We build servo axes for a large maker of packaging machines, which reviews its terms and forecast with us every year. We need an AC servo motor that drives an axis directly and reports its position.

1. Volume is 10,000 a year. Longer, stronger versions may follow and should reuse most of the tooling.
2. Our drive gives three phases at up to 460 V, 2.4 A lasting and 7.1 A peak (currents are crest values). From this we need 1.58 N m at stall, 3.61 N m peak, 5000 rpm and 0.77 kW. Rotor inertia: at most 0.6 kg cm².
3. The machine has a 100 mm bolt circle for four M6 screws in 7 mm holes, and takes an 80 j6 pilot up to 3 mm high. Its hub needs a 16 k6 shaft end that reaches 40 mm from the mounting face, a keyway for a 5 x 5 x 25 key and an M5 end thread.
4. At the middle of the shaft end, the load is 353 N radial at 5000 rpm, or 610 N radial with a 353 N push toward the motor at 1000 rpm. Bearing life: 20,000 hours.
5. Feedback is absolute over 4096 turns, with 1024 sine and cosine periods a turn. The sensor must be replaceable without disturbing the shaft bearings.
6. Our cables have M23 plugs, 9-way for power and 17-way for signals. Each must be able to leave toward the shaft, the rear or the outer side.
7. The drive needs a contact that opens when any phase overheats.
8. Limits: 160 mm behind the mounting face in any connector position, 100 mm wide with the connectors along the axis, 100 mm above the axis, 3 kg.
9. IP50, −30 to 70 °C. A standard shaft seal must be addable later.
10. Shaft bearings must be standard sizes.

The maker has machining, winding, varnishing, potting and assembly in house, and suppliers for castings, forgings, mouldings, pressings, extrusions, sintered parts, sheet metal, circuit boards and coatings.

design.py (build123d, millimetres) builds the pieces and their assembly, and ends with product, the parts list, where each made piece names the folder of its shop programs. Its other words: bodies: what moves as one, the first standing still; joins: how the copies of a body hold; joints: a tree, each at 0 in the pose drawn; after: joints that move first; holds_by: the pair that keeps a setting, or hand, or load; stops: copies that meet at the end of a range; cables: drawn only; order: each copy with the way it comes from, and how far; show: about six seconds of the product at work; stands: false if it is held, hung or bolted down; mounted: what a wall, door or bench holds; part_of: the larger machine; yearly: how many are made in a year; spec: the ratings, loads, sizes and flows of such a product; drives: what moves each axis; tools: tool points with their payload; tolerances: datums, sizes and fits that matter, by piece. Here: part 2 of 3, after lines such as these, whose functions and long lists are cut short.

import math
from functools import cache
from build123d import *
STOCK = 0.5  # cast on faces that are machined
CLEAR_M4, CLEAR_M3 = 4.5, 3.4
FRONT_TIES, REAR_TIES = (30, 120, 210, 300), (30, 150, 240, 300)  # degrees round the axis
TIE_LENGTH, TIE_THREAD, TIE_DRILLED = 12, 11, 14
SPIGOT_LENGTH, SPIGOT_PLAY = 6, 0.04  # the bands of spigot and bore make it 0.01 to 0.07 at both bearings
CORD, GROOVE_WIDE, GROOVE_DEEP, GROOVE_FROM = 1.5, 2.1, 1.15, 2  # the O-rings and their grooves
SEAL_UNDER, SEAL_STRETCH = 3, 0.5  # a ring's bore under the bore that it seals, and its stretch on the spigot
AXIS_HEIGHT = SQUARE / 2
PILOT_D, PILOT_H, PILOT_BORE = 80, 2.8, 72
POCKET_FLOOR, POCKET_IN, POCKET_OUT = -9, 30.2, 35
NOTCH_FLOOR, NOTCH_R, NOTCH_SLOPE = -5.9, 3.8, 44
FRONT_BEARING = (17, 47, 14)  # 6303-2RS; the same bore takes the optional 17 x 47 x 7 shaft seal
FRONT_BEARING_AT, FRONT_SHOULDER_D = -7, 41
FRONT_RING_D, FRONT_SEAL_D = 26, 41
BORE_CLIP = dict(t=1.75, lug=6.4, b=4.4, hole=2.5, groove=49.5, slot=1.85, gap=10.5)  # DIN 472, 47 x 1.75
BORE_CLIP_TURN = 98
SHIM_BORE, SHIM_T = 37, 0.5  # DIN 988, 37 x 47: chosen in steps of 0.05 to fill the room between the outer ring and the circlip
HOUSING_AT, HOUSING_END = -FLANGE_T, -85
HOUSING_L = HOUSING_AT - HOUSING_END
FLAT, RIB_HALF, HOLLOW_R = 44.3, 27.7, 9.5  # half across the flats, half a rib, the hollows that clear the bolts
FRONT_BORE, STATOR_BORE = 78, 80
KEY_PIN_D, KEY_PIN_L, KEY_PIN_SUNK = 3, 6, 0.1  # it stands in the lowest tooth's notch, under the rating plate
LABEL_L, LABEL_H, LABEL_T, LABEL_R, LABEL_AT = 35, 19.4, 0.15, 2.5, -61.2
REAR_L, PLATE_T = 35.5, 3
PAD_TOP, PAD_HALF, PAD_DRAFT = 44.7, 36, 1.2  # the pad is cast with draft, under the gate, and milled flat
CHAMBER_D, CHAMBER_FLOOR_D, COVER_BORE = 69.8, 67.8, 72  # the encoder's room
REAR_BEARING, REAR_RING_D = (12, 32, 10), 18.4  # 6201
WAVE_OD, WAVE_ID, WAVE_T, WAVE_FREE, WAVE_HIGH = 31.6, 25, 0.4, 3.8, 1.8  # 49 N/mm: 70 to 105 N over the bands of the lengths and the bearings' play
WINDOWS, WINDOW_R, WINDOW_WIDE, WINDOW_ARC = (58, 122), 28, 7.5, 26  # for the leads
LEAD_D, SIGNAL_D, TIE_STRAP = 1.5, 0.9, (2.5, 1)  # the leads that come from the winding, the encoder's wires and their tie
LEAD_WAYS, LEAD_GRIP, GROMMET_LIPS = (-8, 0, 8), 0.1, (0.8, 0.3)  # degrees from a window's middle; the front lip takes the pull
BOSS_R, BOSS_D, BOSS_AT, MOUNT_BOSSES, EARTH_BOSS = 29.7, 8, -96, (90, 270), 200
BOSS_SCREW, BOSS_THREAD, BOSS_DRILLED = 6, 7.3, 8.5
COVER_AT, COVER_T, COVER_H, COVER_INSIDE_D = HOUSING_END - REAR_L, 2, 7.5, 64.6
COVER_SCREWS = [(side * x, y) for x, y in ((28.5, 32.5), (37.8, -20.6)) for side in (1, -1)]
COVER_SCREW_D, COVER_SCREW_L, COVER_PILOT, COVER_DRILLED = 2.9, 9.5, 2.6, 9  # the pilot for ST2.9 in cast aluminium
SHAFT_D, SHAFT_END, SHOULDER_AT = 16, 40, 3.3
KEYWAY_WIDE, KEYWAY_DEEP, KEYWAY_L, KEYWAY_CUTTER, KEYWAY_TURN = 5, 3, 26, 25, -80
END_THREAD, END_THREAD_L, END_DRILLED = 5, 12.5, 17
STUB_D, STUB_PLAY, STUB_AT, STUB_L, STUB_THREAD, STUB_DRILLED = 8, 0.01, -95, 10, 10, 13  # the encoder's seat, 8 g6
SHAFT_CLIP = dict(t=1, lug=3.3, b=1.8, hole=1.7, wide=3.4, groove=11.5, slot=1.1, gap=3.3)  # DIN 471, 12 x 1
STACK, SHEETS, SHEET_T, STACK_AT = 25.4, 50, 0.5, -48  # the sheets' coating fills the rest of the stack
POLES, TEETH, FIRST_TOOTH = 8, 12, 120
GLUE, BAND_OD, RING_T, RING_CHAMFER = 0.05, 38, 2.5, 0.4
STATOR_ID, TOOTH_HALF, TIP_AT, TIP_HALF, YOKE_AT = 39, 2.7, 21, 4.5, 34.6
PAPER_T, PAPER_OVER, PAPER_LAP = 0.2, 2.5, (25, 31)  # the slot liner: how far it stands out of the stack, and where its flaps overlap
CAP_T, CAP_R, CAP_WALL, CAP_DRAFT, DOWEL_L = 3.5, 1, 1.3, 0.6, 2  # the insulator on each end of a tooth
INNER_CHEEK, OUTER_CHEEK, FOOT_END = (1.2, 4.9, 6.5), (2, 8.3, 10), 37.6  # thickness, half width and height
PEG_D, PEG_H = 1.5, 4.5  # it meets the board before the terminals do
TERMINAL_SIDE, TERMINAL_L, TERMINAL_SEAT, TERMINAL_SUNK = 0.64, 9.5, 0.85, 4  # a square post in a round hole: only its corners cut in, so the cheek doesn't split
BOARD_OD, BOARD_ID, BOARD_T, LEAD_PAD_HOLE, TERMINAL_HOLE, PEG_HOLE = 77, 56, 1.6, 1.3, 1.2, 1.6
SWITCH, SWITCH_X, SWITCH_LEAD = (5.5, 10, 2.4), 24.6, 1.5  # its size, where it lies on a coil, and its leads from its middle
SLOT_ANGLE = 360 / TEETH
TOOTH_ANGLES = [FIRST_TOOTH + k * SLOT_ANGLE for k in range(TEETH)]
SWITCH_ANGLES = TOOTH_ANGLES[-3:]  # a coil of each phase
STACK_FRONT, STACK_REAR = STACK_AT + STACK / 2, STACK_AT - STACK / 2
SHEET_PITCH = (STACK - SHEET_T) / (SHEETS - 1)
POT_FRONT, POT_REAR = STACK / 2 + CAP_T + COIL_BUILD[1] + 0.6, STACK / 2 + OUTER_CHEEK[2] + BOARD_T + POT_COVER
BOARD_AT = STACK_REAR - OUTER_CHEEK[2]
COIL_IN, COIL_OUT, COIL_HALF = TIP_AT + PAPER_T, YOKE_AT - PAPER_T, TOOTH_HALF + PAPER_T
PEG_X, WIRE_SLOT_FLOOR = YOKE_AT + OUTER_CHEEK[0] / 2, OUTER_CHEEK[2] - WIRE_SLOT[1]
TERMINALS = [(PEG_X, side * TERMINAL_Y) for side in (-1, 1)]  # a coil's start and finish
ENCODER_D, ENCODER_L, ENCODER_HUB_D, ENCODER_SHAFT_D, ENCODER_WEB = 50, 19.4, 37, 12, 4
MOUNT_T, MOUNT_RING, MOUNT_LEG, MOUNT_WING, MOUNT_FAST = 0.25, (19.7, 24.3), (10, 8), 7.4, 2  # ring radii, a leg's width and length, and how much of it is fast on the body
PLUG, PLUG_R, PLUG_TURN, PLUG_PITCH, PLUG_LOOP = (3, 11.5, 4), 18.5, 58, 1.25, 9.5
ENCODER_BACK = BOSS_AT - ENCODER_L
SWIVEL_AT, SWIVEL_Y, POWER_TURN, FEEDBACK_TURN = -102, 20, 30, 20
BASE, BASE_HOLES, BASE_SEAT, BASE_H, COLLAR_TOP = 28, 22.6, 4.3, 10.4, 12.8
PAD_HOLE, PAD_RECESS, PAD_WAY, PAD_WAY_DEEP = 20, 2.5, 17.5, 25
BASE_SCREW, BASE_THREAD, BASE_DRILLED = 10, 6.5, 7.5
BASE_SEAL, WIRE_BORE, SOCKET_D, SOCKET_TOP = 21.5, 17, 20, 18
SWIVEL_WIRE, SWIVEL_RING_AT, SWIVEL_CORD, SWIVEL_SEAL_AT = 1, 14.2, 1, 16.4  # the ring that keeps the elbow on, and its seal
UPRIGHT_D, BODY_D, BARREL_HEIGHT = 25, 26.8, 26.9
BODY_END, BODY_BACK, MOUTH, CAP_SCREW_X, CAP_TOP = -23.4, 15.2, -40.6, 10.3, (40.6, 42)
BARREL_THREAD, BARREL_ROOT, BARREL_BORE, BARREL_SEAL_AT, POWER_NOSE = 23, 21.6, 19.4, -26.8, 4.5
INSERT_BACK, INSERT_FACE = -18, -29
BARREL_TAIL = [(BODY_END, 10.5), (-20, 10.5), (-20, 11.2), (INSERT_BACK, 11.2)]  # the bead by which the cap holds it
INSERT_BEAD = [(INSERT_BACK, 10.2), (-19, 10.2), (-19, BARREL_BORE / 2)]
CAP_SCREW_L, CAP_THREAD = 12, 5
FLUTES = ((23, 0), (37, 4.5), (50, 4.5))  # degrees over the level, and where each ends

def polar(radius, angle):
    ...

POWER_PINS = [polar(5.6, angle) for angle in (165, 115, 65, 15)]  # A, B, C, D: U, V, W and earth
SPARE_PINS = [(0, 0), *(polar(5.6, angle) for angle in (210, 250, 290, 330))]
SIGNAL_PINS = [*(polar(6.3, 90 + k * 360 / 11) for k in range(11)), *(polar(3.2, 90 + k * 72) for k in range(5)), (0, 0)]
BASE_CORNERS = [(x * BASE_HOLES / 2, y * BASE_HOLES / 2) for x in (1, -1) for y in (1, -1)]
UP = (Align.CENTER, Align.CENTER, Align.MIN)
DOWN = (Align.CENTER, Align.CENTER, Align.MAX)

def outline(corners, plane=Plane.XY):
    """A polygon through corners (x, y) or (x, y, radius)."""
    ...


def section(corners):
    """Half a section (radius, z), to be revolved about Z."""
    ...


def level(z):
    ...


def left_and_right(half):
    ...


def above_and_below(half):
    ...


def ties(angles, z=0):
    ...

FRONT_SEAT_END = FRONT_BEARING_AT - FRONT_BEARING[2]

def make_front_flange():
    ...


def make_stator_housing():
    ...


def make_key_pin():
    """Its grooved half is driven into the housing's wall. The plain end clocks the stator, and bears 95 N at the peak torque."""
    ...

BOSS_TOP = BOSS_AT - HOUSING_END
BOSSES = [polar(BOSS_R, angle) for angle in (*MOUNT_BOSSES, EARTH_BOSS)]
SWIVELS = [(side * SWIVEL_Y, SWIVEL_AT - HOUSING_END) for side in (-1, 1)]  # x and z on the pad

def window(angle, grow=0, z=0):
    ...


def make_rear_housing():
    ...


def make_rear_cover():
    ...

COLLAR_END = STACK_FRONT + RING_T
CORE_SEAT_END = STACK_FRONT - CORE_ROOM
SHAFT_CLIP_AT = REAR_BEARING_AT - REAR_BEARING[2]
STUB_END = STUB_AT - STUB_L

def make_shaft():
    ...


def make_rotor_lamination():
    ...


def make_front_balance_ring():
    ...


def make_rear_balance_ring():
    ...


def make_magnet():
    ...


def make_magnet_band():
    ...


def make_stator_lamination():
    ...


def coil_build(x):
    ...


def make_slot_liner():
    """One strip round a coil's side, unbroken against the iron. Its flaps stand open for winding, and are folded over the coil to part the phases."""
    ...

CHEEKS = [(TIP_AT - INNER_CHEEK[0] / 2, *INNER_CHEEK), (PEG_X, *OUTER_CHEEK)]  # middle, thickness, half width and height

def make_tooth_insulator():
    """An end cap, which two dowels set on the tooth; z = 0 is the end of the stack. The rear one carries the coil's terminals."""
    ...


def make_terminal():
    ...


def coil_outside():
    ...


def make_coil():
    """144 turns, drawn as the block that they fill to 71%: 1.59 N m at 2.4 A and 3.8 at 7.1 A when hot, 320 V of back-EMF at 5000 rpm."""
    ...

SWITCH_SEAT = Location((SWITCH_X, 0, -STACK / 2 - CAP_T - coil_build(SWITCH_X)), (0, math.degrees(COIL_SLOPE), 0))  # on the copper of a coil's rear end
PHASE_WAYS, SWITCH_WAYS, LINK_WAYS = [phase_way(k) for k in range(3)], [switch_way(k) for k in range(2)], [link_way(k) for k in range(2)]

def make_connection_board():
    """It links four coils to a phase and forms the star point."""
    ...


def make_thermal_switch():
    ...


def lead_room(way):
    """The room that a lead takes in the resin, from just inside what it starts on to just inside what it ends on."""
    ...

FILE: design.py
def make_encapsulant():
    """Epoxy, drawn in under vacuum round both ends of the winding and over the connection board, which is washed free of flux and dried first.
    It fills every gap in the slots, and is drawn there as a thin web."""
    inner, opening = STATOR_ID / 2 + 0.1, 0.4
    with BuildPart() as tooth:
        add(coil_outside())
        for x, thick, half, high in (*CHEEKS, ((YOKE_AT + FOOT_END) / 2 + 0.3, FOOT_END - YOKE_AT + 0.6, OUTER_CHEEK[1], CAP_WALL)):  # the last one with the gate's mark
            with Locations((x, 0)):
                Box(thick, 2 * half, STACK + 2 * high)
        with BuildSketch():
            add(outline(above_and_below([(x, COIL_HALF + coil_build(x) + 2.2 * PAPER_T) for x in (TIP_AT - 0.1, YOKE_AT + 0.1)])))
        extrude(amount=STACK / 2 + PAPER_OVER, both=True)  # the liners
        with Locations((TIP_AT - 0.1, 0, 0)):
            Box(YOKE_AT - TIP_AT + 0.2, 2 * COIL_HALF, STACK + 2 * CAP_T + 0.2, align=(Align.MIN, Align.CENTER, Align.CENTER))  # the caps
        with Locations([(COIL_OUT, y, -STACK / 2 - WIRE_SLOT_FLOOR - 0.5) for _, y in TERMINALS]):
            Box(1, 1, 1)  # the coil's ends
        with Locations([(x, y, -STACK / 2 - WIRE_SLOT_FLOOR + TERMINAL_SUNK) for x, y in TERMINALS]):
            Box(TERMINAL_SIDE, TERMINAL_SIDE, TERMINAL_L, align=DOWN)  # the posts
        with Locations((PEG_X, 0, BOARD_AT - STACK_AT)):
            Cylinder(PEG_D / 2, PEG_H, align=DOWN)  # the rear cap's peg
    with BuildPart() as switch:
        with Locations(SWITCH_SEAT * Pos(0, 0, 0.3)):
            Box(SWITCH[0], SWITCH[1], SWITCH[2] + 0.3, align=DOWN)
    leads = [lead_room(way) for way in (*PHASE_WAYS, *SWITCH_WAYS, *LINK_WAYS)]
    with BuildPart() as resin:
        for outer, way, end in ((FRONT_BORE / 2, 1, POT_FRONT), (STATOR_BORE / 2, -1, POT_REAR)):
            revolve(section([(inner, way * STACK / 2), (outer, way * STACK / 2), (outer, way * end), (inner, way * end)]), Axis.Z)
        with BuildSketch():
            with PolarLocations(0, TEETH, FIRST_TOOTH + SLOT_ANGLE / 2):
                add(outline(above_and_below([(inner + 0.1, opening + 0.2), (TIP_AT, opening + 0.2), (TIP_AT + 0.4, 0.1), (YOKE_AT + 0.7, 0.1)])))
        extrude(amount=STACK / 2, both=True)
        with BuildSketch(level(BOARD_AT - STACK_AT)):
            Circle(BOARD_OD / 2)
            Circle(BOARD_ID / 2, mode=Mode.SUBTRACT)
        extrude(amount=-BOARD_T, mode=Mode.SUBTRACT)  # the board
        with PolarLocations(0, TEETH, FIRST_TOOTH):
            add(tooth.part, mode=Mode.SUBTRACT)
        with Locations([Rot(0, 0, angle) for angle in SWITCH_ANGLES]):
            add(switch.part, mode=Mode.SUBTRACT)
        with Locations((0, 0, -STACK_AT)):
            add(leads, mode=Mode.SUBTRACT)
    return resin.part


# ---------------------------------------------------------------- Bearings, rings and seals
def ball_radius(bearing):
    return 0.15 * (bearing[1] - bearing[0])


def make_inner_ring(bearing, shoulder):
    with BuildPart() as ring:
        Cylinder(shoulder / 2, bearing[2], align=UP)
        Hole(bearing[0] / 2)
        chamfer(ring.edges().filter_by(GeomType.CIRCLE).group_by(SortBy.RADIUS)[0], 0.6)
        with Locations((0, 0, bearing[2] / 2)):
            Torus((bearing[0] + bearing[1]) / 4, ball_radius(bearing) + 0.02, mode=Mode.SUBTRACT)  # the raceway
    return ring.part


def make_outer_ring(bearing, shoulder, recess_d, recess):
    """The outer ring with the room of the balls, recessed on both sides for seals or shields."""
    inner, outer, wide = shoulder / 2 + 0.1, bearing[1] / 2, bearing[2]
    with BuildPart() as ring:
        revolve(section([(inner, recess), (recess_d / 2, recess), (recess_d / 2, 0), (outer, 0, 0.6), (outer, wide, 0.6), (recess_d / 2, wide),
                         (recess_d / 2, wide - recess), (inner, wide - recess)]), Axis.Z)
        with Locations((0, 0, wide / 2)):
            Torus((bearing[0] + bearing[1]) / 4, ball_radius(bearing))  # the row of balls, as one ring with the outer one
    return ring.part


def make_bearing_seal():
    with BuildPart() as seal:
        Cylinder(FRONT_SEAL_D / 2, 1, align=UP)
        Hole(FRONT_RING_D / 2 + 0.1)
    return seal.part


def make_shim():
    with BuildPart() as shim:
        Cylinder(FRONT_BEARING[1] / 2 - 0.05, SHIM_T, align=UP)
        Hole(SHIM_BORE / 2)
    return shim.part


def make_bore_circlip(t, lug, b, hole, groove, gap, slot):
    outer = groove / 2
    reach, across = outer - lug + hole, gap / 2 + hole
    turn = math.asin(across / reach)
    with BuildPart() as ring:
        with BuildSketch() as flat:
            Circle(outer + b)
            with Locations((0, -0.2 * b)):
                Circle(outer - 0.8 * b, mode=Mode.SUBTRACT)  # the ring thins toward its lugs
            with Locations(Location((0, 0, 0), (0, 0, math.degrees(turn)))):
                with Locations((-gap / 4, -outer)):
                    Rectangle(2 * hole + gap / 2, 2 * lug)
            mirror(about=Plane.YZ)
            Circle(outer, mode=Mode.INTERSECT)
            Rectangle(gap, 2 * outer, align=(Align.CENTER, Align.MAX), mode=Mode.SUBTRACT)
            fillet(flat.vertices(), 0.2 * b)
            with Locations([(side * across, -reach * math.cos(turn)) for side in (-1, 1)]):
                Circle(hole / 2, mode=Mode.SUBTRACT)
        extrude(amount=t)
    return ring.part


def make_shaft_circlip(t, lug, b, hole, wide, groove, gap, slot):
    inner, across = groove / 2, gap / 2 + wide / 2
    with BuildPart() as ring:
        with BuildSketch() as flat:
            with Locations((0, 0.2 * b)):
                Circle(inner + 0.8 * b)
            with Locations((-across, -0.6 * inner), (across, -0.6 * inner)):
                Rectangle(wide, inner + lug, align=(Align.CENTER, Align.MAX))
            Circle(inner + lug, mode=Mode.INTERSECT)
            Circle(inner, mode=Mode.SUBTRACT)
            Rectangle(gap, inner + 2 * lug, align=(Align.CENTER, Align.MAX), mode=Mode.SUBTRACT)
            fillet(flat.vertices(), 0.15 * b)
            down = math.sqrt((inner + lug - hole) ** 2 - across**2)
            with Locations((-across, -down), (across, -down)):
                Circle(hole / 2, mode=Mode.SUBTRACT)
        extrude(amount=t)
    return ring.part


def make_wave_washer():
    def wave(radius):
        rise = (WAVE_HIGH - WAVE_T) / 2
        return Edge.make_spline([(*polar(radius, angle), rise + rise * math.cos(math.radians(3 * angle))) for angle in range(0, 360, 10)], periodic=True)

    with BuildPart() as washer:
        extrude(Face.make_surface_from_curves(wave(WAVE_ID / 2), wave(WAVE_OD / 2)), amount=WAVE_T, dir=(0, 0, 1))
    return washer.part


def make_o_ring(bore, cord=CORD):
    with BuildPart() as ring:
        Torus((bore + cord) / 2, cord / 2)
    return ring.part


# ---------------------------------------------------------------- Encoder: z = 0 is the face of its spring mount
def make_encoder_mount():
    """The stator coupling: a ring with two pairs of bent legs at right angles. The pair on the wings gives along Y, the pair on the body along X, and the ring along the axis."""
    (inner, outer), (wide, long) = MOUNT_RING, MOUNT_LEG
    with BuildPart() as mount:
        with BuildSketch(level(-long)):
            Circle(outer)
            Rectangle(wide, 2 * outer)
            Circle(math.hypot(inner + MOUNT_T, wide / 2) + 0.1, mode=Mode.SUBTRACT)
            with PolarLocations(inner, 2):
                Rectangle(2, wide, align=(Align.MIN, Align.CENTER))
        extrude(amount=MOUNT_T)
        with BuildSketch():
            with PolarLocations(inner + MOUNT_T / 2, 2):
                Rectangle(MOUNT_T, wide)
            with PolarLocations(outer - MOUNT_T / 2, 2, MOUNT_BOSSES[0]):
                Rectangle(MOUNT_T, wide)
        extrude(amount=-long)
        with BuildSketch():
            RectangleRounded(MOUNT_WING, 2 * BOSS_R + 7, 3.4)
            Rectangle(wide, 2 * outer + 2.4)
            Rectangle(wide, 2 * (outer - MOUNT_T), mode=Mode.SUBTRACT)
            with PolarLocations(BOSS_R, 2, MOUNT_BOSSES[0]):
                Circle(CLEAR_M3 / 2, mode=Mode.SUBTRACT)
        extrude(amount=-MOUNT_T)
    return mount.part


def make_encoder_body():
    back, head, bore, hub, r = -ENCODER_L, -MOUNT_LEG[1] - 1.5, ENCODER_SHAFT_D / 2 + 0.05, ENCODER_HUB_D / 2, ENCODER_D / 2
    with BuildPart() as body:
        revolve(section([(bore, 0), (hub, 0), (hub, head), (r, head, 1), (r, back + 7), (r - 0.6, back + 7), (r - 0.6, back), (bore, back)]), Axis.Z)
        with PolarLocations(MOUNT_RING[0], 2):
            Box(4, MOUNT_LEG[0], MOUNT_FAST, align=(Align.MAX, Align.CENTER, Align.MAX))  # the coupling is fast on these two pads
    return body.part


def make_encoder_board():
    """The board on the encoder's back, with its chips and its 8-way socket."""
    with BuildPart() as board:
        Cylinder(ENCODER_D / 2 - 1.5, BOARD_T, align=DOWN)
        Hole(ENCODER_SHAFT_D / 2 + 0.5)
        with Locations((0, 0, -BOARD_T)):
            with PolarLocations(15, 3, PLUG_TURN + 90, 270):
                Box(7, 9, 1.4, align=DOWN)
            with PolarLocations(PLUG_R, 1, PLUG_TURN):
                Box(PLUG[0] + 2.6, PLUG[1] + 1.6, PLUG[2] - 0.8, align=DOWN)
                add(make_encoder_plug(0.03), mode=Mode.SUBTRACT)  # the socket grips the plug
    return board.part


def make_encoder_plug(less=0):
    with BuildPart() as plug:
        Box(PLUG[0] - less, PLUG[1] - less, PLUG[2], align=DOWN)
        with Locations((-PLUG[0] / 2, 3)):
            Box(1.2, 1.5, PLUG[2], align=DOWN)  # its key
    return plug.part


def make_encoder_shaft():
    """A hollow shaft that one screw draws against the shoulder of the motor's stub; z = 0 is that shoulder."""
    r, web, back = ENCODER_SHAFT_D / 2, -STUB_L - 0.5, ENCODER_BACK - STUB_AT
    with BuildPart() as shaft:
        revolve(section([(STUB_D / 2 + 0.3, 0), (r, 0), (r, back), (4, back), (4, web - ENCODER_WEB), (CLEAR_M4 / 2, web - ENCODER_WEB), (CLEAR_M4 / 2, web),
                         (STUB_D / 2, web), (STUB_D / 2, -0.3)]), Axis.Z)
    return shaft.part


# ---------------------------------------------------------------- Connectors: z = 0 is the pad
BARREL_AXIS = Axis((0, 0, BARREL_HEIGHT), (1, 0, 0))
MITRE = [(-15, BARREL_HEIGHT - 15), (5.8, BARREL_HEIGHT + 5.8), (8.2, BARREL_HEIGHT + 5.8), (17, BARREL_HEIGHT + 12.8)]  # the seam of elbow and cap


def about_barrel(corners):
    """Half a section (x, radius), to be revolved about the barrel's axis."""
    return outline(corners, level(BARREL_HEIGHT))


def make_connector_base():
    seal = (BASE_SEAL + CORD) / 2
    with BuildPart() as base:
        with BuildSketch(level(-PAD_RECESS)):
            RectangleRounded(BASE, BASE, 2.2)
        extrude(amount=SOCKET_TOP + PAD_RECESS)
        revolve(section([(WIRE_BORE / 2, -2), (PAD_HOLE / 2 - 0.4, -2), (PAD_HOLE / 2 - 0.1, -1.6), (PAD_HOLE / 2 - 0.1, 0), (seal - GROOVE_WIDE / 2, 0), (seal - GROOVE_WIDE / 2, GROOVE_DEEP),
                         (seal + GROOVE_WIDE / 2, GROOVE_DEEP), (seal + GROOVE_WIDE / 2, 0), (BASE, 0), (BASE, BASE_SEAT), (17.5, BASE_SEAT), (13.5, BASE_H), (12.3, BASE_H), (12.3, BASE_H + 0.4),
                         (12.7, BASE_H + 0.4), (12.7, COLLAR_TOP), (SOCKET_D / 2, COLLAR_TOP), (SOCKET_D / 2, SOCKET_TOP), (WIRE_BORE / 2, SOCKET_TOP)]), Axis.Z, mode=Mode.INTERSECT)
        with Locations([(x, y, BASE_SEAT) for x, y in BASE_CORNERS]):
            Cylinder(3.15, BASE_H - BASE_SEAT, align=UP, mode=Mode.SUBTRACT)
            Hole(CLEAR_M3 / 2 - 0.1)
        with Locations((0, 0, SWIVEL_RING_AT)):
            Torus(SOCKET_D / 2, SWIVEL_WIRE / 2 + 0.02, mode=Mode.SUBTRACT)
        with BuildSketch(Plane.XZ):
            with Locations((SOCKET_D / 2, SWIVEL_SEAL_AT)):
                Rectangle(1.5 * SWIVEL_CORD, 1.4 * SWIVEL_CORD)
        revolve(axis=Axis.Z, mode=Mode.SUBTRACT)
    return base.part


def make_swivel_ring():
    with BuildPart() as ring:
        with BuildSketch(Plane.XZ):
            with Locations((SOCKET_D / 2, SWIVEL_RING_AT)):
                Circle(SWIVEL_WIRE / 2)
        revolve(axis=Axis.Z, revolution_arc=340)
    return ring.part


def cap_top(x):
    return CAP_TOP[0] + (CAP_TOP[1] - CAP_TOP[0]) * (x - BODY_END) / (BODY_BACK - BODY_END)


@cache
def angled_shell():
    """Elbow and cap as one body."""
    r = BODY_D / 2
    with BuildPart() as shell:
        revolve(about_barrel([(BODY_END, 0), (BODY_END, r, 0.8), (BODY_BACK + 1, r), (BODY_BACK + 1, 0)]), BARREL_AXIS)
        loft([outline(left_and_right([(half, cap_top(x), 0.6), (8.2, BARREL_HEIGHT + 10)]), Plane.YZ.offset(x)) for x, half in ((BODY_END + 0.4, 4.6), (BODY_BACK + 1, 5.8))], ruled=True)
        extrude(outline(above_and_below([(BODY_END - 1, r + 1), (0, r + 1), (5.5, 12.2, 4), (9.4, 10.6, 1.2), (10.4, 8.9, 1), (13.2, 8.6, 1.2), (14.6, 4.4, 14), (BODY_BACK, 1, 4)])),
                amount=CAP_TOP[1] + 1, dir=(0, 0, 1), mode=Mode.INTERSECT)
        extrude(outline([(BODY_BACK + 0.5, 37.5), (BODY_BACK + 0.5, 44), (12.9, 44)], Plane.XZ), amount=r, both=True, mode=Mode.SUBTRACT)
        with Locations((0, 0, COLLAR_TOP + 0.05)):
            Cylinder(UPRIGHT_D / 2, BARREL_HEIGHT - COLLAR_TOP, align=UP)
        Cylinder(SOCKET_D / 2 + 0.03, SOCKET_TOP + 0.05, align=UP, mode=Mode.SUBTRACT)
        with Locations((0, 0, SWIVEL_RING_AT)):
            Torus(SOCKET_D / 2, SWIVEL_WIRE / 2 + 0.02, mode=Mode.SUBTRACT)
        Cylinder(WIRE_BORE / 2, BARREL_HEIGHT + 8, align=UP, mode=Mode.SUBTRACT)
        revolve(about_barrel([(BODY_END, 0), *BARREL_TAIL, (INSERT_BACK, WIRE_BORE / 2 - 0.2), (0, WIRE_BORE / 2 - 0.2), (0, 0)]), BARREL_AXIS, mode=Mode.SUBTRACT)
        with Locations((CAP_SCREW_X, 0, cap_top(CAP_SCREW_X))):
            add(Solid.revolve(section([(0, 1), (3, 1), (3, -0.3), (1.5, -1.8), (1.5, -CAP_SCREW_L - 1), (0, -CAP_SCREW_L - 1)]).face(), 360, Axis.Z), mode=Mode.SUBTRACT)
    return shell.part


def make_connector_elbow():
    with BuildPart() as elbow:
        add(angled_shell())
        extrude(outline([*MITRE, (17, 0), (-15, 0)], Plane.XZ), amount=BODY_D, both=True, mode=Mode.INTERSECT)
    return elbow.part


def make_connector_cap():
    r = BODY_D / 2
    with BuildPart() as cap:
        add(angled_shell())
        extrude(outline([*[(x - 0.08, z + 0.08) for x, z in MITRE], (17, 0), (-15, 0)], Plane.XZ), amount=BODY_D, both=True, mode=Mode.SUBTRACT)
        for side in (1, -1):
            for angle, end in FLUTES:
                y, z = polar(r + 0.9, angle)
                with Locations(((BODY_END + 2.3 + end) / 2, side * y, BARREL_HEIGHT + z)):
                    Cylinder(1.35, end - BODY_END - 2.3, rotation=(0, 90, 0), mode=Mode.SUBTRACT)
            extrude(outline([(-15.6, side * (r + 0.2)), (-14.8, side * (r - 0.9)), (-9, side * (r - 0.9)), (-8.2, side * (r + 0.2))], level(BARREL_HEIGHT)),
                    amount=6, both=True, mode=Mode.SUBTRACT)  # spanner flats
        extrude(outline([(-20.5, 0), (-17, -1.3), (-17, 1.3)], level(CAP_TOP[0] - 0.1)), amount=1, dir=(0, 0, 1), mode=Mode.SUBTRACT)  # the plug's arrow lines up with this one
    return cap.part


def star_recess(z):
    """T10."""
    with BuildSketch(level(z)) as star:
        Circle(1.4)
        with PolarLocations(1.55, 6):
            Circle(0.55, mode=Mode.SUBTRACT)
    return star.sketch


def make_cap_screw():
    with BuildPart() as screw:
        revolve(section([(0, 0), (2.75, 0), (2.75, -0.45), (1.5, -1.7), (1.5, -CAP_SCREW_L), (0, -CAP_SCREW_L)]), Axis.Z)
        extrude(star_recess(0), amount=-1.1, mode=Mode.SUBTRACT)
    return screw.part


def make_barrel(nose):
    """The M23 x 1 thread, with four channels for the claws of a quick-lock plug."""
    root, crest, start = BARREL_ROOT / 2, BARREL_THREAD / 2, BARREL_SEAL_AT - 1
    thread = [point for k in range(int(start - MOUTH - nose)) for point in ((start - k - 0.4, crest), (start - k - 0.6, crest), (start - k - 1, root + 0.15))]
    with BuildPart() as barrel:
        revolve(about_barrel([*INSERT_BEAD[::-1], *BARREL_TAIL[::-1], (BODY_END, 12.2), (BODY_END - 0.9, 12.2), (BODY_END - 0.9, crest + 0.2),
                              (BARREL_SEAL_AT + 0.9, crest + 0.2), (BARREL_SEAL_AT + 0.9, root - 0.2), (start, root - 0.2), (start, root + 0.15), *thread, (thread[-1][0], root),
                              (MOUTH + 0.3, root), (MOUTH, root - 0.3), (MOUTH, BARREL_BORE / 2)]), BARREL_AXIS)
        with BuildSketch(Plane.YZ.offset(MOUTH)):
            with Locations((0, BARREL_HEIGHT)):
                with PolarLocations(root + 1.05, 4, 45):
                    Rectangle(2, 3.6)
        extrude(amount=BODY_END - 0.9 - MOUTH, mode=Mode.SUBTRACT)
    return barrel.part

def make_insert(pins, shroud):
    """The contact carrier; a shroud lines the barrel of the power connector."""
    r = BARREL_BORE / 2
    with BuildPart() as insert:
        revolve(about_barrel([(INSERT_BACK, 0), *INSERT_BEAD, (INSERT_FACE - shroud, r), (INSERT_FACE - shroud, r - 1), (INSERT_FACE, r - 1), (INSERT_FACE, 0)]), BARREL_AXIS)
        for (y, z), diameter in pins:
            with Locations((0, y, BARREL_HEIGHT + z)):
                add(make_pin(diameter), mode=Mode.SUBTRACT)
        with Locations((INSERT_FACE, 0, BARREL_HEIGHT + r - 1.2)):
            Box(shroud, 2, 1.4, align=(Align.MAX, Align.CENTER, Align.CENTER))  # the key that clocks the plug
    return insert.part


@cache
def make_pin(diameter):
    """A crimp contact, which latches in the carrier by its collar."""
    r, tail, collar = diameter / 2, INSERT_BACK + 1, (INSERT_BACK + INSERT_FACE) / 2
    with BuildPart() as pin:
        revolve(outline([(tail, 0), (tail, r), (collar + 1, r), (collar + 1, r + 0.3), (collar, r + 0.3), (collar, r), (MOUTH + 2.5, r, 0.8 * r), (MOUTH + 2.5, 0)]), Axis.X)
    return pin.part


# ---------------------------------------------------------------- Screws, lug and labels
def make_socket_screw():
    """ISO 4762 M4."""
    with BuildPart() as screw:
        revolve(section([(0, 4), (3.15, 4), (3.5, 3.6), (3.5, 0), (2, 0), (2, 0.5 - TIE_LENGTH), (1.55, -TIE_LENGTH), (0, -TIE_LENGTH)]), Axis.Z)
        with BuildSketch(level(4)):
            RegularPolygon(1.5, 6, major_radius=False)
        extrude(amount=-2.2, mode=Mode.SUBTRACT)
    return screw.part


def make_pan_screw(diameter, length, point, star=False):
    """ISO 7045 M3, with a star recess ISO 14583, or with a longer point a tapping screw."""
    r = diameter / 2
    with BuildPart() as screw:
        revolve(section([(0, 2.4), (1.6, 2.4), (r + 1.3, 1.7, 0.8), (r + 1.3, 0), (r, 0), (r, point - length), (r - point / 2, -length), (0, -length)]), Axis.Z)
        with BuildSketch(level(2.4)) as cross:
            Rectangle(2.8, 0.7)
            Rectangle(0.7, 2.8)
        extrude(star_recess(2.4) if star else cross.sketch, amount=-1.4, mode=Mode.SUBTRACT)
    return screw.part


LUG_T, LUG_BARREL, LUG_NECK, LUG_SLEEVE, WASHER_T, EARTH_SCREW = 0.75, 3.3, 5, 10, 0.8, 8


def make_earth_lug():
    with BuildPart() as lug:
        with BuildSketch():
            Circle(2.85)
            Rectangle(LUG_NECK - 0.2, 2.8, align=(Align.MIN, Align.CENTER))
            Circle(1.6, mode=Mode.SUBTRACT)
        extrude(amount=LUG_T)
        with BuildSketch(Plane.YZ.offset(LUG_NECK - 0.8)):
            with Locations((0, LUG_BARREL / 2)):
                Circle(LUG_BARREL / 2)
                Circle(LUG_BARREL / 2 - LUG_T, mode=Mode.SUBTRACT)
        extrude(amount=4.8)
    return lug.part


def make_lug_sleeve():
    with BuildPart() as sleeve:
        with BuildSketch(Plane.YZ.offset(LUG_NECK)):
            with Locations((0, LUG_BARREL / 2)):
                Circle(LUG_BARREL / 2 + 0.5)
                Circle(LUG_BARREL / 2 + 0.03, mode=Mode.SUBTRACT)
        extrude(amount=LUG_SLEEVE)
    return sleeve.part


def make_spring_washer():
    """DIN 127 B M3, pressed flat."""
    with BuildPart() as washer:
        Cylinder(3.1, WASHER_T, align=UP)
        Hole(1.55)
        Box(4, 0.4, WASHER_T, align=(Align.MIN, Align.CENTER, Align.MIN), mode=Mode.SUBTRACT)
    return washer.part


def make_lead_grommet():
    """It grips up to three leads in their window, so that the swivel doesn't pull on their ends."""
    with BuildPart() as grommet:
        extrude(window(0), amount=-PLATE_T, taper=5)
        for z, lip in zip((0, -PLATE_T - 1), GROMMET_LIPS):
            extrude(window(0, lip, z), amount=1)
        with Locations([polar(WINDOW_R, angle) for angle in LEAD_WAYS]):
            Hole((LEAD_D - LEAD_GRIP) / 2)
    return grommet.part


def make_cable_tie():
    """Round the encoder's eight wires."""
    long, (wide, thick) = 7 * PLUG_PITCH + SIGNAL_D, TIE_STRAP
    with BuildPart() as tie:
        with BuildSketch():
            SlotOverall(long + 2 * thick, SIGNAL_D + 2 * thick, rotation=90)
            with Locations((0, long / 2 + 2.4)):
                RectangleRounded(4.4, 4, 0.5)
            SlotOverall(long, SIGNAL_D, rotation=90, mode=Mode.SUBTRACT)
        extrude(amount=wide)
    return tie.part


def make_label():
    with BuildPart() as label:
        with BuildSketch():
            RectangleRounded(LABEL_L, LABEL_H, LABEL_R)
        extrude(amount=LABEL_T)
    return label.part


def make_serial_label():
    """It lies on the outer wall of the lower pocket."""
    def wall(z):
        return POCKET_OUT + (PILOT_BORE / 2 - POCKET_OUT) * (z - POCKET_FLOOR) / (PILOT_H + STOCK - POCKET_FLOOR)

    with BuildPart() as label:
        revolve(section([(wall(-7.5), -7.5), (wall(-3), -3), (wall(-3) - LABEL_T, -3), (wall(-7.5) - LABEL_T, -7.5)]), Axis.Z, 44)
    return label.part


# ---------------------------------------------------------------- Places
MOTOR = Location(Plane((0, 0, AXIS_HEIGHT), x_dir=(0, 1, 0), z_dir=(1, 0, 0)))
FLIP = Rot(180, 0, 0)


def station(z, turn=0, x=0, y=0):
    return MOTOR * Location((x, y, z), (0, 0, turn))


def point(place, *xyz):
    return list((place * Pos(*xyz)).position)


POWER_BASE, FEEDBACK_BASE = (Location((SWIVEL_AT, side * SWIVEL_Y, AXIS_HEIGHT + PAD_TOP)) for side in (-1, 1))
POWER, FEEDBACK = POWER_BASE * Rot(0, 0, POWER_TURN), FEEDBACK_BASE * Rot(0, 0, FEEDBACK_TURN)
CAP_SCREW = Pos(CAP_SCREW_X, 0, cap_top(CAP_SCREW_X) - 0.1)
SWIVEL_SEAL = Pos(0, 0, SWIVEL_SEAL_AT)
BARREL_SEAL = Location((BARREL_SEAL_AT, 0, BARREL_HEIGHT), (0, 90, 0))
LUG = station(BOSS_AT, EARTH_BOSS - 106, *polar(BOSS_R, EARTH_BOSS)) * FLIP
PLUG_PLACE = station(ENCODER_BACK - BOARD_T, PLUG_TURN, *polar(PLUG_R, PLUG_TURN))
SEAL_FROM = GROOVE_FROM + GROOVE_WIDE / 2

if __name__ == "__main__":
    stator_lamination, rotor_lamination, insulator, coil = make_stator_lamination(), make_rotor_lamination(), make_tooth_insulator(), make_coil()
    liner, terminal, thermal_switch = make_slot_liner(), make_terminal(), make_thermal_switch()
    magnet, bearing_seal, label = make_magnet(), make_bearing_seal(), make_label()
    base, elbow, cap, cap_screw = make_connector_base(), make_connector_elbow(), make_connector_cap(), make_cap_screw()
    base_seal, barrel_seal, large_pin, small_pin = make_o_ring(BASE_SEAL), make_o_ring(21), make_pin(2), make_pin(1)
    swivel_ring, swivel_seal = make_swivel_ring(), make_o_ring(SOCKET_D - 1.7 * SWIVEL_CORD, SWIVEL_CORD)
    socket_screw, base_screw, boss_screw = make_socket_screw(), make_pan_screw(3, BASE_SCREW, 0.4, star=True), make_pan_screw(3, BOSS_SCREW, 0.4)
    cover_screw, grommet = make_pan_screw(COVER_SCREW_D, COVER_SCREW_L, 2.3), make_lead_grommet()
    assembly = Compound(children=[
        station(HOUSING_AT) * make_stator_housing(),  # Stator housing-1
        station(0) * make_front_flange(),  # Front flange-1
        station(HOUSING_END) * make_rear_housing(),  # Rear housing-1
        station(COVER_AT) * make_rear_cover(),  # Rear cover-1
        *[station(STACK_REAR + k * SHEET_PITCH, angle) * stator_lamination for angle in TOOTH_ANGLES for k in range(SHEETS)],  # Stator lamination
        *[place * insulator for angle in TOOTH_ANGLES for place in (station(STACK_FRONT, angle), station(STACK_REAR, angle) * FLIP)],  # Tooth insulator
        *[station(STACK_AT, angle) * side * liner for angle in TOOTH_ANGLES for side in (Pos(), FLIP)],  # Slot liner
        *[station(STACK_REAR - WIRE_SLOT_FLOOR + TERMINAL_SUNK, angle) * Pos(x, y) * FLIP * terminal for angle in TOOTH_ANGLES for x, y in TERMINALS],  # Coil terminal
        *[station(STACK_AT, angle) * coil for angle in TOOTH_ANGLES],  # Coil
        station(BOARD_AT - BOARD_T) * make_connection_board(),  # Connection board-1
        *[station(STACK_AT, angle) * SWITCH_SEAT * thermal_switch for angle in SWITCH_ANGLES],  # Thermal switch
        Location((STACK_AT, 0, AXIS_HEIGHT - FLAT + KEY_PIN_SUNK)) * make_key_pin(),  # Stator key pin-1
        station(STACK_AT) * make_encapsulant(),  # Encapsulant-1
        station(0, KEYWAY_TURN) * make_shaft(),  # Shaft-1
        station(STACK_FRONT) * make_front_balance_ring(),  # Front balance ring-1
        station(CORE_SEAT_END - RING_T) * make_rear_balance_ring(),  # Rear balance ring-1
        *[station(STACK_FRONT - k * SHEET_PITCH, KEYWAY_TURN) * FLIP * rotor_lamination for k in range(SHEETS)],  # Rotor lamination
        *[station(STACK_AT, KEYWAY_TURN + k * 360 / POLES) * magnet for k in range(POLES)],  # Magnet
        station(COLLAR_END) * make_magnet_band(),  # Magnet band-1
        station(FRONT_SEAT_END) * make_inner_ring(FRONT_BEARING, FRONT_RING_D),  # Front bearing inner ring-1
        station(FRONT_SEAT_END) * make_outer_ring(FRONT_BEARING, FRONT_RING_D, FRONT_SEAL_D, 1.4),  # Front bearing outer ring-1
        *[station(z) * bearing_seal for z in (FRONT_BEARING_AT - 1.4, FRONT_SEAT_END + 0.4)],  # Front bearing seal
        station(FRONT_BEARING_AT) * make_shim(),  # Bearing shim-1
        station(FRONT_BEARING_AT + SHIM_T, BORE_CLIP_TURN) * make_bore_circlip(**BORE_CLIP),  # Bore circlip-1
        station(SHAFT_CLIP_AT) * make_inner_ring(REAR_BEARING, REAR_RING_D),  # Rear bearing inner ring-1
        station(SHAFT_CLIP_AT) * make_outer_ring(REAR_BEARING, REAR_RING_D, 26, 0.3),  # Rear bearing outer ring-1
        station(SHAFT_CLIP_AT - SHAFT_CLIP["t"]) * make_shaft_circlip(**SHAFT_CLIP),  # Shaft circlip-1
        station(SHAFT_CLIP_AT - WAVE_HIGH) * make_wave_washer(),  # Wave washer-1
        *[station(HOUSING_END, angle) * grommet for angle in WINDOWS],  # Lead grommet
        PLUG_PLACE * Pos(PLUG_LOOP, 0, 1.5) * make_cable_tie(),  # Cable tie-1
        station(HOUSING_AT - SEAL_FROM) * make_o_ring(FRONT_BORE - SEAL_UNDER + SEAL_STRETCH),  # Front O-ring-1
        station(HOUSING_END + SEAL_FROM) * make_o_ring(STATOR_BORE - SEAL_UNDER + SEAL_STRETCH),  # Rear O-ring-1
        station(COVER_AT + SEAL_FROM) * make_o_ring(COVER_BORE - SEAL_UNDER + SEAL_STRETCH),  # Cover O-ring-1
        *[station(NOTCH_FLOOR, 0, x, y) * socket_screw for x, y, _ in ties(FRONT_TIES)],  # Housing screw, thread lock
        *[station(HOUSING_END - PLATE_T, 0, x, y) * FLIP * socket_screw for x, y, _ in ties(REAR_TIES)],  # Housing screw, thread lock
        station(BOSS_AT) * make_encoder_mount(),  # Encoder spring mount-1
        station(BOSS_AT) * make_encoder_body(),  # Encoder body-1
        station(ENCODER_BACK) * make_encoder_board(),  # Encoder board-1
        station(STUB_AT) * make_encoder_shaft(),  # Encoder shaft-1
        PLUG_PLACE * make_encoder_plug(),  # Encoder plug-1
        station(STUB_END - 0.5 - ENCODER_WEB) * FLIP * socket_screw,  # Encoder screw, thread lock-1
        *[station(BOSS_AT - MOUNT_T, 0, x, y) * FLIP * boss_screw for x, y in BOSSES[:2]],  # Mount screw, thread lock
        LUG * make_earth_lug(),  # Earth lug-1
        LUG * make_lug_sleeve(),  # Earth lug sleeve-1
        LUG * Pos(0, 0, LUG_T) * make_spring_washer(),  # Earth spring washer-1
        LUG * Pos(0, 0, LUG_T + WASHER_T) * make_pan_screw(3, EARTH_SCREW, 0.4),  # Earth screw-1
        *[station(COVER_AT - COVER_T, 0, x, y) * FLIP * cover_screw for x, y in COVER_SCREWS],  # Cover screw
        POWER_BASE * base,  # Power connector base-1
        POWER_BASE * swivel_ring,  # Power connector swivel ring-1
        POWER_BASE * SWIVEL_SEAL * swivel_seal,  # Power connector swivel seal-1
        POWER * elbow,  # Power connector elbow-1
        POWER * cap,  # Power connector cap-1
        POWER * CAP_SCREW * cap_screw,  # Power connector cap screw-1
        POWER * make_barrel(POWER_NOSE),  # Power connector barrel-1
        POWER * BARREL_SEAL * barrel_seal,  # Power connector O-ring-1
        POWER * make_insert([*((p, 2) for p in POWER_PINS), *((p, 1) for p in SPARE_PINS)], 10.5),  # Power connector insert-1
        *[POWER * Pos(0, y, BARREL_HEIGHT + z) * large_pin for y, z in POWER_PINS],  # Power contact
        *[POWER * Pos(0, y, BARREL_HEIGHT + z) * small_pin for y, z in SPARE_PINS],  # Spare contact
        FEEDBACK_BASE * base,  # Feedback connector base-1
        FEEDBACK_BASE * swivel_ring,  # Feedback connector swivel ring-1
        FEEDBACK_BASE * SWIVEL_SEAL * swivel_seal,  # Feedback connector swivel seal-1
        FEEDBACK * elbow,  # Feedback connector elbow-1
        FEEDBACK * cap,  # Feedback connector cap-1
        FEEDBACK * CAP_SCREW * cap_screw,  # Feedback connector cap screw-1
        FEEDBACK * make_barrel(0.5),  # Feedback connector barrel-1
        FEEDBACK * BARREL_SEAL * barrel_seal,  # Feedback connector O-ring-1
        FEEDBACK * make_insert([(p, 1) for p in SIGNAL_PINS], 3),  # Feedback connector insert-1
        *[FEEDBACK * Pos(0, y, BARREL_HEIGHT + z) * small_pin for y, z in SIGNAL_PINS],  # Signal contact
        *[place * Pos(0, 0, GROOVE_DEEP / 2) * base_seal for place in (POWER_BASE, FEEDBACK_BASE)],  # Base O-ring
        *[place * Pos(x, y, BASE_SEAT) * base_screw for place in (POWER_BASE, FEEDBACK_BASE) for x, y in BASE_CORNERS],  # Base screw, thread lock
        *[Location((LABEL_AT, side * FLAT, AXIS_HEIGHT), (-side * 90, 0, 0)) * label for side in (-1, 1)],  # Warning label
        Location((LABEL_AT, 0, AXIS_HEIGHT - FLAT)) * FLIP * label,  # Rating plate-1
        station(0, 248) * make_serial_label(),  # Serial label-1
    ])


# ---------------------------------------------------------------- Product
def copies(name, count, first=1):
    return [f"{name}-{k}" for k in range(first, first + count)]


def tapped(diameter, pitch, start, way, depth):
    return {"male": False, "d": diameter, "pitch": pitch, "from": list(start), "to": [s + w * depth for s, w in zip(start, way)]}


def bought(name, material, finish, grams=None, **more):
    return {"bought": name, "material": material, "finish": finish, **({"grams": grams} if grams else {}), **more}


def o_ring(bore):
    return {"bought": f"ORING {bore:g}x{CORD}", "material": "silicone", "finish": "#b5482f rubber"}  # FKM stiffens below -20 C


def bearing_seat(bearing, floor):
    return {"at": [bearing[1] / 2, 0, floor + bearing[2] / 2], "size": "H7", "position": 0.025, "ra": 0.8}


def face(x, y, z):
    """A face in the chain of lengths that sets the bearings' preload and the encoder's place."""
    return {"at": [x, y, z], "place": 0.05}


def shield_spigot(bore, z):
    return {"at": [(bore - SPIGOT_PLAY) / 2, 0, z], "size": [-0.03, 0], "ra": 1.6}


def connector(kind, name, insert):
    tip = (CAP_SCREW_X, 0, cap_top(CAP_SCREW_X) - CAP_SCREW_L - 0.8)
    return {f"{kind} connector base": bought(name, "zinc", "black paint", 26), f"{kind} connector cap": bought(name, "zinc", "black paint", 34),
            f"{kind} connector elbow": bought(name, "zinc", "black paint", 24, threads=[tapped(3, 0.5, tip, ABOVE, CAP_THREAD)]),
            f"{kind} connector cap screw": bought(name, "steel", "blackened steel", threads=[{**tapped(3, 0.5, (0, 0, -CAP_SCREW_L), ABOVE, CAP_SCREW_L - 2), "male": True}]),
            f"{kind} connector barrel": bought(name, "zinc", "zinc steel", 13), f"{kind} connector O-ring": bought(name, "rubber NBR", "black rubber"),
            f"{kind} connector swivel ring": bought(name, "spring steel", "bright steel", flexible=True), f"{kind} connector swivel seal": bought(name, "rubber NBR", "black rubber"),
            f"{kind} connector insert": bought(name, "PBT-GF30 V0", insert)}


def connector_parts(kind, *contacts):
    return [f"{kind} connector {part}-1" for part in ("elbow", "cap", "cap screw", "barrel", "O-ring", "insert")] + [copy for group in contacts for copy in group]


POWER_UNIT = "M23 rotatable angled power connector with friction swivel, 9 pins, 630 V, 28 A, NBR seals rated for -30 C"
FEEDBACK_UNIT = "M23 rotatable angled signal connector with friction swivel, 17 pins, 125 V, 3.6 A, NBR seals rated for -30 C"
ENCODER_UNIT = "optical multi-turn absolute encoder 50 mm with its own bearings, 1024 sin/cos, 4096 turns, 7-12 V 80 mA"
FRONT_UNIT, REAR_UNIT = "ball bearing 6303-2RS C3, 17 x 47 x 14", "ball bearing 6201-2Z C3, 12 x 32 x 10"
LUG_UNIT = "crimp ring terminal M3, 0.5-1.5 mm2, with a 150 C sleeve that grips the lead"
POWER_HEAD = connector_parts("Power", copies("Power contact", len(POWER_PINS)), copies("Spare contact", len(SPARE_PINS)))
FEEDBACK_HEAD = connector_parts("Feedback", copies("Signal contact", len(SIGNAL_PINS)))
TOOTH_SHEETS = [copies("Stator lamination", SHEETS, 1 + k * SHEETS) for k in range(TEETH)]
ROTOR_SHEETS, MAGNETS, COILS = copies("Rotor lamination", SHEETS), copies("Magnet", POLES), copies("Coil", TEETH)
COIL_TERMINALS, SWITCHES, BALANCE_RINGS = copies("Coil terminal", 2 * TEETH), copies("Thermal switch", len(SWITCH_ANGLES)), ["Front balance ring-1", "Rear balance ring-1"]
POWER_RANGE, FEEDBACK_RANGE = [-77.4, 197.4], [-247.8, 25.5]
FRONT, REAR, ABOVE = [1, 0, 0], [-1, 0, 0], [0, 0, 1]


def put(names, way=None, travel=None, **more):
    return {"put": [names] if isinstance(names, str) else names, **({"from": way, "travel": travel} if way else {}), **more}


def wire(diameter, colour, *stops):
    """A lead through stops (body, place, point, heading), each in its place's own frame."""
    def heading(place, way):
        return list((Vector(point(place, *way)) - place.position).normalized())

    return {"d": diameter, "finish": f"{colour} plastic", "through": [[body, point(place, *at), heading(place, way)] for body, place, at, way in stops]}


def to_contact(body, head, pin, bend):
    """Up through a connector's base, where the lead twists with the swivel, and round into its contact."""
    y, z = pin
    x, turn_at = 0.7 * z, BARREL_HEIGHT + z - bend
    return [("frame", head, (0.8 * x, 0.8 * y, -5), (0, 0, 1)), (body, head, (x, y, turn_at), (0, 0, 1)),
            (body, head, (x - bend, y, turn_at + bend), (-1, 0, 0)), (body, head, (INSERT_BACK + 1, y, turn_at + bend), (-1, 0, 0))]


def in_stator(way):
    return [("frame", MOTOR, at, heading) for at, heading in way]


def through_window(way):
    """From the winding to a window, and straight on through its grommet."""
    (x, y, _), heading = way[-1]
    return in_stator([*way, ((x, y, BOSS_AT + 3), heading)])


def phase_lead(k, colour):
    return wire(LEAD_D, colour, *through_window(PHASE_WAYS[k]), *to_contact("power head", POWER, POWER_PINS[k], 5))


def earth_lead():
    return wire(LEAD_D, "#9bbf2a", ("frame", LUG, (LUG_NECK + 2, 0, LUG_BARREL / 2), (1, 0, 0)), ("frame", LUG, (LUG_NECK + LUG_SLEEVE + 1, 0, LUG_BARREL / 2), (1, 0, 0)),
                ("frame", MOTOR, (*polar(30.5, 145), SWIVEL_AT + 1), (*polar(1, 62), 0)), *to_contact("power head", POWER, POWER_PINS[3], 5))


def switch_link(k):
    return wire(LEAD_D, "white", *in_stator(LINK_WAYS[k]))


def switch_lead(k):
    return wire(LEAD_D, "white", *through_window(SWITCH_WAYS[k]), *to_contact("feedback head", FEEDBACK, SIGNAL_PINS[12 + k], 5))


def encoder_lead(k, colour, pin):
    y, back = (k - 3.5) * PLUG_PITCH, -PLUG[2]
    return wire(SIGNAL_D, colour, ("frame", PLUG_PLACE, (0, y, back), (0, 0, -1)), ("frame", PLUG_PLACE, (3.3, y, back - 3.3), (1, 0, 0)),
                ("frame", PLUG_PLACE, (PLUG_LOOP, y, back + 3), (0, 0, 1)), ("frame", PLUG_PLACE, (PLUG_LOOP, y, 5.5), (0, 0, 1)), *to_contact("feedback head", FEEDBACK, SIGNAL_PINS[pin - 1], 3.5))


def pack(sheets, way):
    """The die pushes each blank onto the one before, in its choke: they leave it as one pack, and nobody handles a sheet."""
    return [put(sheets[0]), *(put(sheet, way, 5) for sheet in sheets[1:])]


def tooth_group(k):
    (front, rear), liners = copies("Tooth insulator", 2, 2 * k + 1), copies("Slot liner", 2, 2 * k + 1)
    return {"group": f"tooth {k + 1}", "steps": [*pack(TOOTH_SHEETS[k], FRONT), put(front, FRONT, 10), put(rear, REAR, 10), put(COIL_TERMINALS[2 * k:2 * k + 2], REAR, 10),
                                                 *(put(liner, [0, *polar(1, TOOTH_ANGLES[k] + turn)], 12) for liner, turn in zip(liners, (90, -90))), put(COILS[k], in_place="wound")]}


product = {
    "name": "AC servo motor",
    "yearly": 10000,
    "part_of": "servo axis of a machine or robot",
    "stands": False,
    "mounted": ["Front flange-1"],
    "pieces": {
        "Front flange": {"folder": "front_flange", "material": "aluminium A380", "finish": "aluminium"},
        "Stator housing": {"folder": "stator_housing", "material": "aluminium 6063-T6", "finish": "black paint",
                           "threads": [*(tapped(4, 0.7, p, (0, 0, -1), TIE_THREAD) for p in ties(FRONT_TIES)), *(tapped(4, 0.7, p, (0, 0, 1), TIE_THREAD) for p in ties(REAR_TIES, -HOUSING_L))]},
        "Rear housing": {"folder": "rear_housing", "material": "aluminium A356", "finish": "black paint",
                         "threads": [*(tapped(3, 0.5, (x, y, BOSS_TOP), (0, 0, 1), BOSS_THREAD) for x, y in BOSSES),
                                     *(tapped(3, 0.5, (x + u, PAD_TOP, z + v), (0, -1, 0), BASE_THREAD) for x, z in SWIVELS for u, v in BASE_CORNERS)]},
        "Rear cover": {"folder": "rear_cover", "material": "aluminium A380", "finish": "black paint"},
        "Shaft": {"folder": "shaft", "material": "steel C45", "finish": "bright steel",
                  "threads": [tapped(END_THREAD, 0.8, (0, 0, SHAFT_END), (0, 0, -1), END_THREAD_L), tapped(4, 0.7, (0, 0, STUB_END), (0, 0, 1), STUB_THREAD)]},
        "Rotor lamination": {"folder": "rotor_lamination", "material": "electrical steel M400-50A", "finish": "steel"},
        "Front balance ring": {"folder": "front_balance_ring", "material": "aluminium 6061-T6", "finish": "aluminium"},
        "Rear balance ring": {"folder": "rear_balance_ring", "material": "aluminium 6061-T6", "finish": "aluminium"},
        "Stator lamination": {"folder": "stator_lamination", "material": "electrical steel M400-50A", "finish": "steel"},
        "Tooth insulator": {"folder": "tooth_insulator", "material": "PPS-GF40", "finish": "#b89868 plastic"},  # class H like paper, wire and resin, and it bears the terminals' soldering
        "Connection board": {"folder": "connection_board", "material": "FR4", "finish": "green plastic"},
        "Lead grommet": {"folder": "lead_grommet", "material": "silicone", "finish": "#b5482f rubber"},
        "Coil": bought("enamelled copper winding wire 0.5 mm, grade 2, class 200, for inverters, 12.8 m", "copper", "copper", 23),
        "Slot liner": bought(f"aramid insulating paper {PAPER_T} mm, class H, from a roll {STACK + 2 * PAPER_OVER:g} wide", "aramid paper", "#f0e8cc plastic", 0.25, flexible=True),
        "Coil terminal": bought(f"square terminal post {TERMINAL_SIDE} x {TERMINAL_SIDE} x {TERMINAL_L}, pointed, tinned", "phosphor bronze", "tin"),
        "Stator key pin": bought(f"grooved pin ISO 8745 {KEY_PIN_D} x {KEY_PIN_L}", "steel", "bright steel"),
        "Encapsulant": bought("ceramic-filled epoxy potting resin, class H", "epoxy resin", "#3a3632 plastic", 115),
        "Thermal switch": bought("bimetal thermostat for windings, insulated for 3.75 kV, 150 C, opens when hot, 2.5 A", "steel", "white plastic", 1),
        "Magnet": bought("arc magnet NdFeB N42UH, 37.4 x 31.1 x 25.3, 10.2 wide", "neodymium magnet", "nickel", 6.2),
        "Magnet band": bought("resin-impregnated glass banding tape, 0.3 mm", "glass fibre tape", "#d8c890 plastic", 2),
        "Front bearing inner ring": bought(FRONT_UNIT, "bearing steel 100Cr6", "bright steel", 30),
        "Front bearing outer ring": bought(FRONT_UNIT, "bearing steel 100Cr6", "steel", 82),
        "Front bearing seal": bought(FRONT_UNIT, "rubber NBR", "black rubber", 1.5),
        "Rear bearing inner ring": bought(REAR_UNIT, "bearing steel 100Cr6", "bright steel", 11),
        "Rear bearing outer ring": bought(REAR_UNIT, "bearing steel 100Cr6", "steel", 26),
        "Bore circlip": bought("bore circlip DIN 472 47 x 1.75, groove 49.5 x 1.85", "spring steel", "blackened spring steel", 6.5),
        "Bearing shim": bought(f"shim ring {SHIM_BORE} x {FRONT_BEARING[1]} x {SHIM_T}, steel, DIN 988", "steel", "steel"),
        "Shaft circlip": bought("shaft circlip DIN 471 12 x 1, groove 11.5 x 1.1", "spring steel", "blackened spring steel", 0.5),
        "Wave washer": bought(f"wave spring washer for bearing 6201, {WAVE_OD} x {WAVE_ID} x {WAVE_T}, {WAVE_FREE} high when free, 90 N", "spring steel", "bright steel", 0.9, flexible=True),
        "Front O-ring": o_ring(FRONT_BORE - SEAL_UNDER),
        "Rear O-ring": o_ring(STATOR_BORE - SEAL_UNDER),
        "Cover O-ring": o_ring(COVER_BORE - SEAL_UNDER),
        "Base O-ring": o_ring(BASE_SEAL),
        "Cable tie": bought("cable tie 2.5 x 100, heat-stabilised nylon, 80 N", "PA6", "white plastic", 0.15, flexible=True),
        "Housing screw, thread lock": {"bought": f"ISO4762 M4x{TIE_LENGTH}", "finish": "blackened steel"},
        "Encoder screw, thread lock": {"bought": f"ISO4762 M4x{TIE_LENGTH}", "finish": "blackened steel"},
        "Mount screw, thread lock": {"bought": f"ISO7045 M3x{BOSS_SCREW}"},
        "Earth screw": {"bought": f"ISO7045 M3x{EARTH_SCREW}"},
        "Base screw, thread lock": bought(f"pan head screw with star recess ISO 14583 M3x{BASE_SCREW}", "steel", "blackened steel",
                                          threads=[{**tapped(3, 0.5, (0, 0, -BASE_SCREW), ABOVE, BASE_SCREW), "male": True}]),
        "Cover screw": {"bought": f"TAPPING {COVER_SCREW_D}x{COVER_SCREW_L}", "finish": "blackened steel"},
        "Encoder spring mount": bought(ENCODER_UNIT, "stainless spring steel 301", "stainless steel", 2),
        "Encoder body": bought(ENCODER_UNIT, "aluminium", "aluminium", 130),
        "Encoder board": bought(ENCODER_UNIT, "FR4", "green plastic", 10),
        "Encoder shaft": bought(ENCODER_UNIT, "stainless steel 303", "stainless steel", 12),
        "Encoder plug": bought("8-way keyed crimp plug, 1.25 mm pitch, 1 A", "PA6", "white plastic", 0.4),
        "Earth lug": bought(LUG_UNIT, "copper, tinned", "tin", 0.42),
        "Earth lug sleeve": bought(LUG_UNIT, "PVDF", "white plastic", 0.1),
        "Earth spring washer": bought("spring lock washer M3, DIN 127 B, 3.1 x 6.2 x 0.8", "spring steel", "zinc steel", 0.11),
        **connector("Power", POWER_UNIT, "#8a2a20 plastic"),
        "Power contact": bought(POWER_UNIT, "brass", "gold"),
        "Spare contact": bought(POWER_UNIT, "brass", "gold"),
        **connector("Feedback", FEEDBACK_UNIT, "#dfe6d8 plastic"),
        "Signal contact": bought(FEEDBACK_UNIT, "brass", "gold"),
        "Warning label": bought("self-adhesive polyester label 35 x 19", "PET", "white plastic"),
        "Rating plate": bought("self-adhesive polyester label 35 x 19", "PET", "white plastic"),
        "Serial label": bought("self-adhesive polyester label 27 x 4.5", "PET", "white plastic"),
    },

    "bodies": {
        "frame": ["Stator housing-1"],
        "rotor": ["Shaft-1", *BALANCE_RINGS, *ROTOR_SHEETS, *MAGNETS, "Magnet band-1", "Front bearing inner ring-1", "Rear bearing inner ring-1",
                  "Shaft circlip-1", "Encoder shaft-1", "Encoder screw, thread lock-1"],
        "power head": POWER_HEAD,
        "feedback head": FEEDBACK_HEAD,
    },
    "joins": [
        *([a, b, "crimp"] for sheets in (*TOOTH_SHEETS, ROTOR_SHEETS) for a, b in zip(sheets, sheets[1:])),  # each peg is clinched in the next sheet's pit
        *([TOOTH_SHEETS[k - 1][SHEETS // 2], TOOTH_SHEETS[k][SHEETS // 2], "weld"] for k in range(TEETH)),  # a laser seam in the outside groove, over all the sheets
        *([name, f"Tooth insulator-{k // 2 * 2 + 2}", "press"] for k, name in enumerate(COIL_TERMINALS)),
        *([name, other, "solder"] for k, name in enumerate(COIL_TERMINALS) for other in (COILS[k // 2], "Connection board-1")),
        ["Stator key pin-1", "Stator housing-1", "press"],
        # The housing is shrunk onto the whole ring of teeth; only the key pin and the resin's bond are listed
        *(["Encapsulant-1", name, "glue"] for name in ("Stator housing-1", "Connection board-1", *SWITCHES, *COILS, *copies("Tooth insulator", 2 * TEETH))),
        *([name, "Shaft-1", "press"] for name in (*BALANCE_RINGS, *ROTOR_SHEETS, "Front bearing inner ring-1", "Rear bearing inner ring-1")),
        # The magnets are glued onto the edges of all the rotor's sheets, between its ribs; only their front ends and backs are listed
        *([name, other, "glue"] for name in MAGNETS for other in ("Front balance ring-1", "Magnet band-1")),
        *([name, "Magnet band-1", "glue"] for name in BALANCE_RINGS),  # the tape's resin cures onto them
        ["Encoder plug-1", "Encoder board-1", "press"],
        ["Bore circlip-1", "Front flange-1", "snap"],
        ["Shaft circlip-1", "Shaft-1", "snap"],
        *([name, "Stator housing-1", "glue"] for name in ("Warning label-1", "Warning label-2", "Rating plate-1")),
        ["Serial label-1", "Front flange-1", "glue"],
    ],
    "joints": [
        {"name": "shaft", "type": "hinge", "on": "frame", "moves": "rotor", "at": [0, 0, AXIS_HEIGHT], "axis": FRONT},
        {"name": "power swivel", "type": "hinge", "on": "frame", "moves": "power head", "at": point(POWER, 0, 0, COLLAR_TOP), "axis": ABOVE, "range": POWER_RANGE,
         "after": {"feedback swivel": -90 - FEEDBACK_TURN},  # with the other connector turned outward
         "holds_by": ["Power connector elbow-1", "Power connector base-1"]},
        {"name": "feedback swivel", "type": "hinge", "on": "frame", "moves": "feedback head", "at": point(FEEDBACK, 0, 0, COLLAR_TOP), "axis": ABOVE, "range": FEEDBACK_RANGE,
         "holds_by": ["Feedback connector elbow-1", "Feedback connector base-1"]},
    ],
    "stops": [  # a swivel as sold turns 180 degrees either way; on this pad each turns outward freely, and inward until it meets the other
        {"joint": "power swivel", "at": POWER_RANGE[0], "between": ["Power connector cap-1", "Feedback connector elbow-1"]},
        {"joint": "power swivel", "at": POWER_RANGE[1], "between": ["Power connector cap-1", "Feedback connector elbow-1"]},
        {"joint": "feedback swivel", "at": FEEDBACK_RANGE[0], "between": ["Feedback connector barrel-1", "Power connector elbow-1"]},
        {"joint": "feedback swivel", "at": FEEDBACK_RANGE[1], "between": ["Feedback connector barrel-1", "Power connector cap-1"]},
    ],
    "drives": [{"joint": "shaft", "by": ["Encapsulant-1", "Magnet band-1"], "rated": 1.58, "peak": 3.61, "speed": 30000, "brake": False}],
    "tools": [{"on": "Shaft-1", "at": [SHAFT_END / 2, 0, AXIS_HEIGHT], "payload_kg": 36}],  # radial load at 5000 rpm
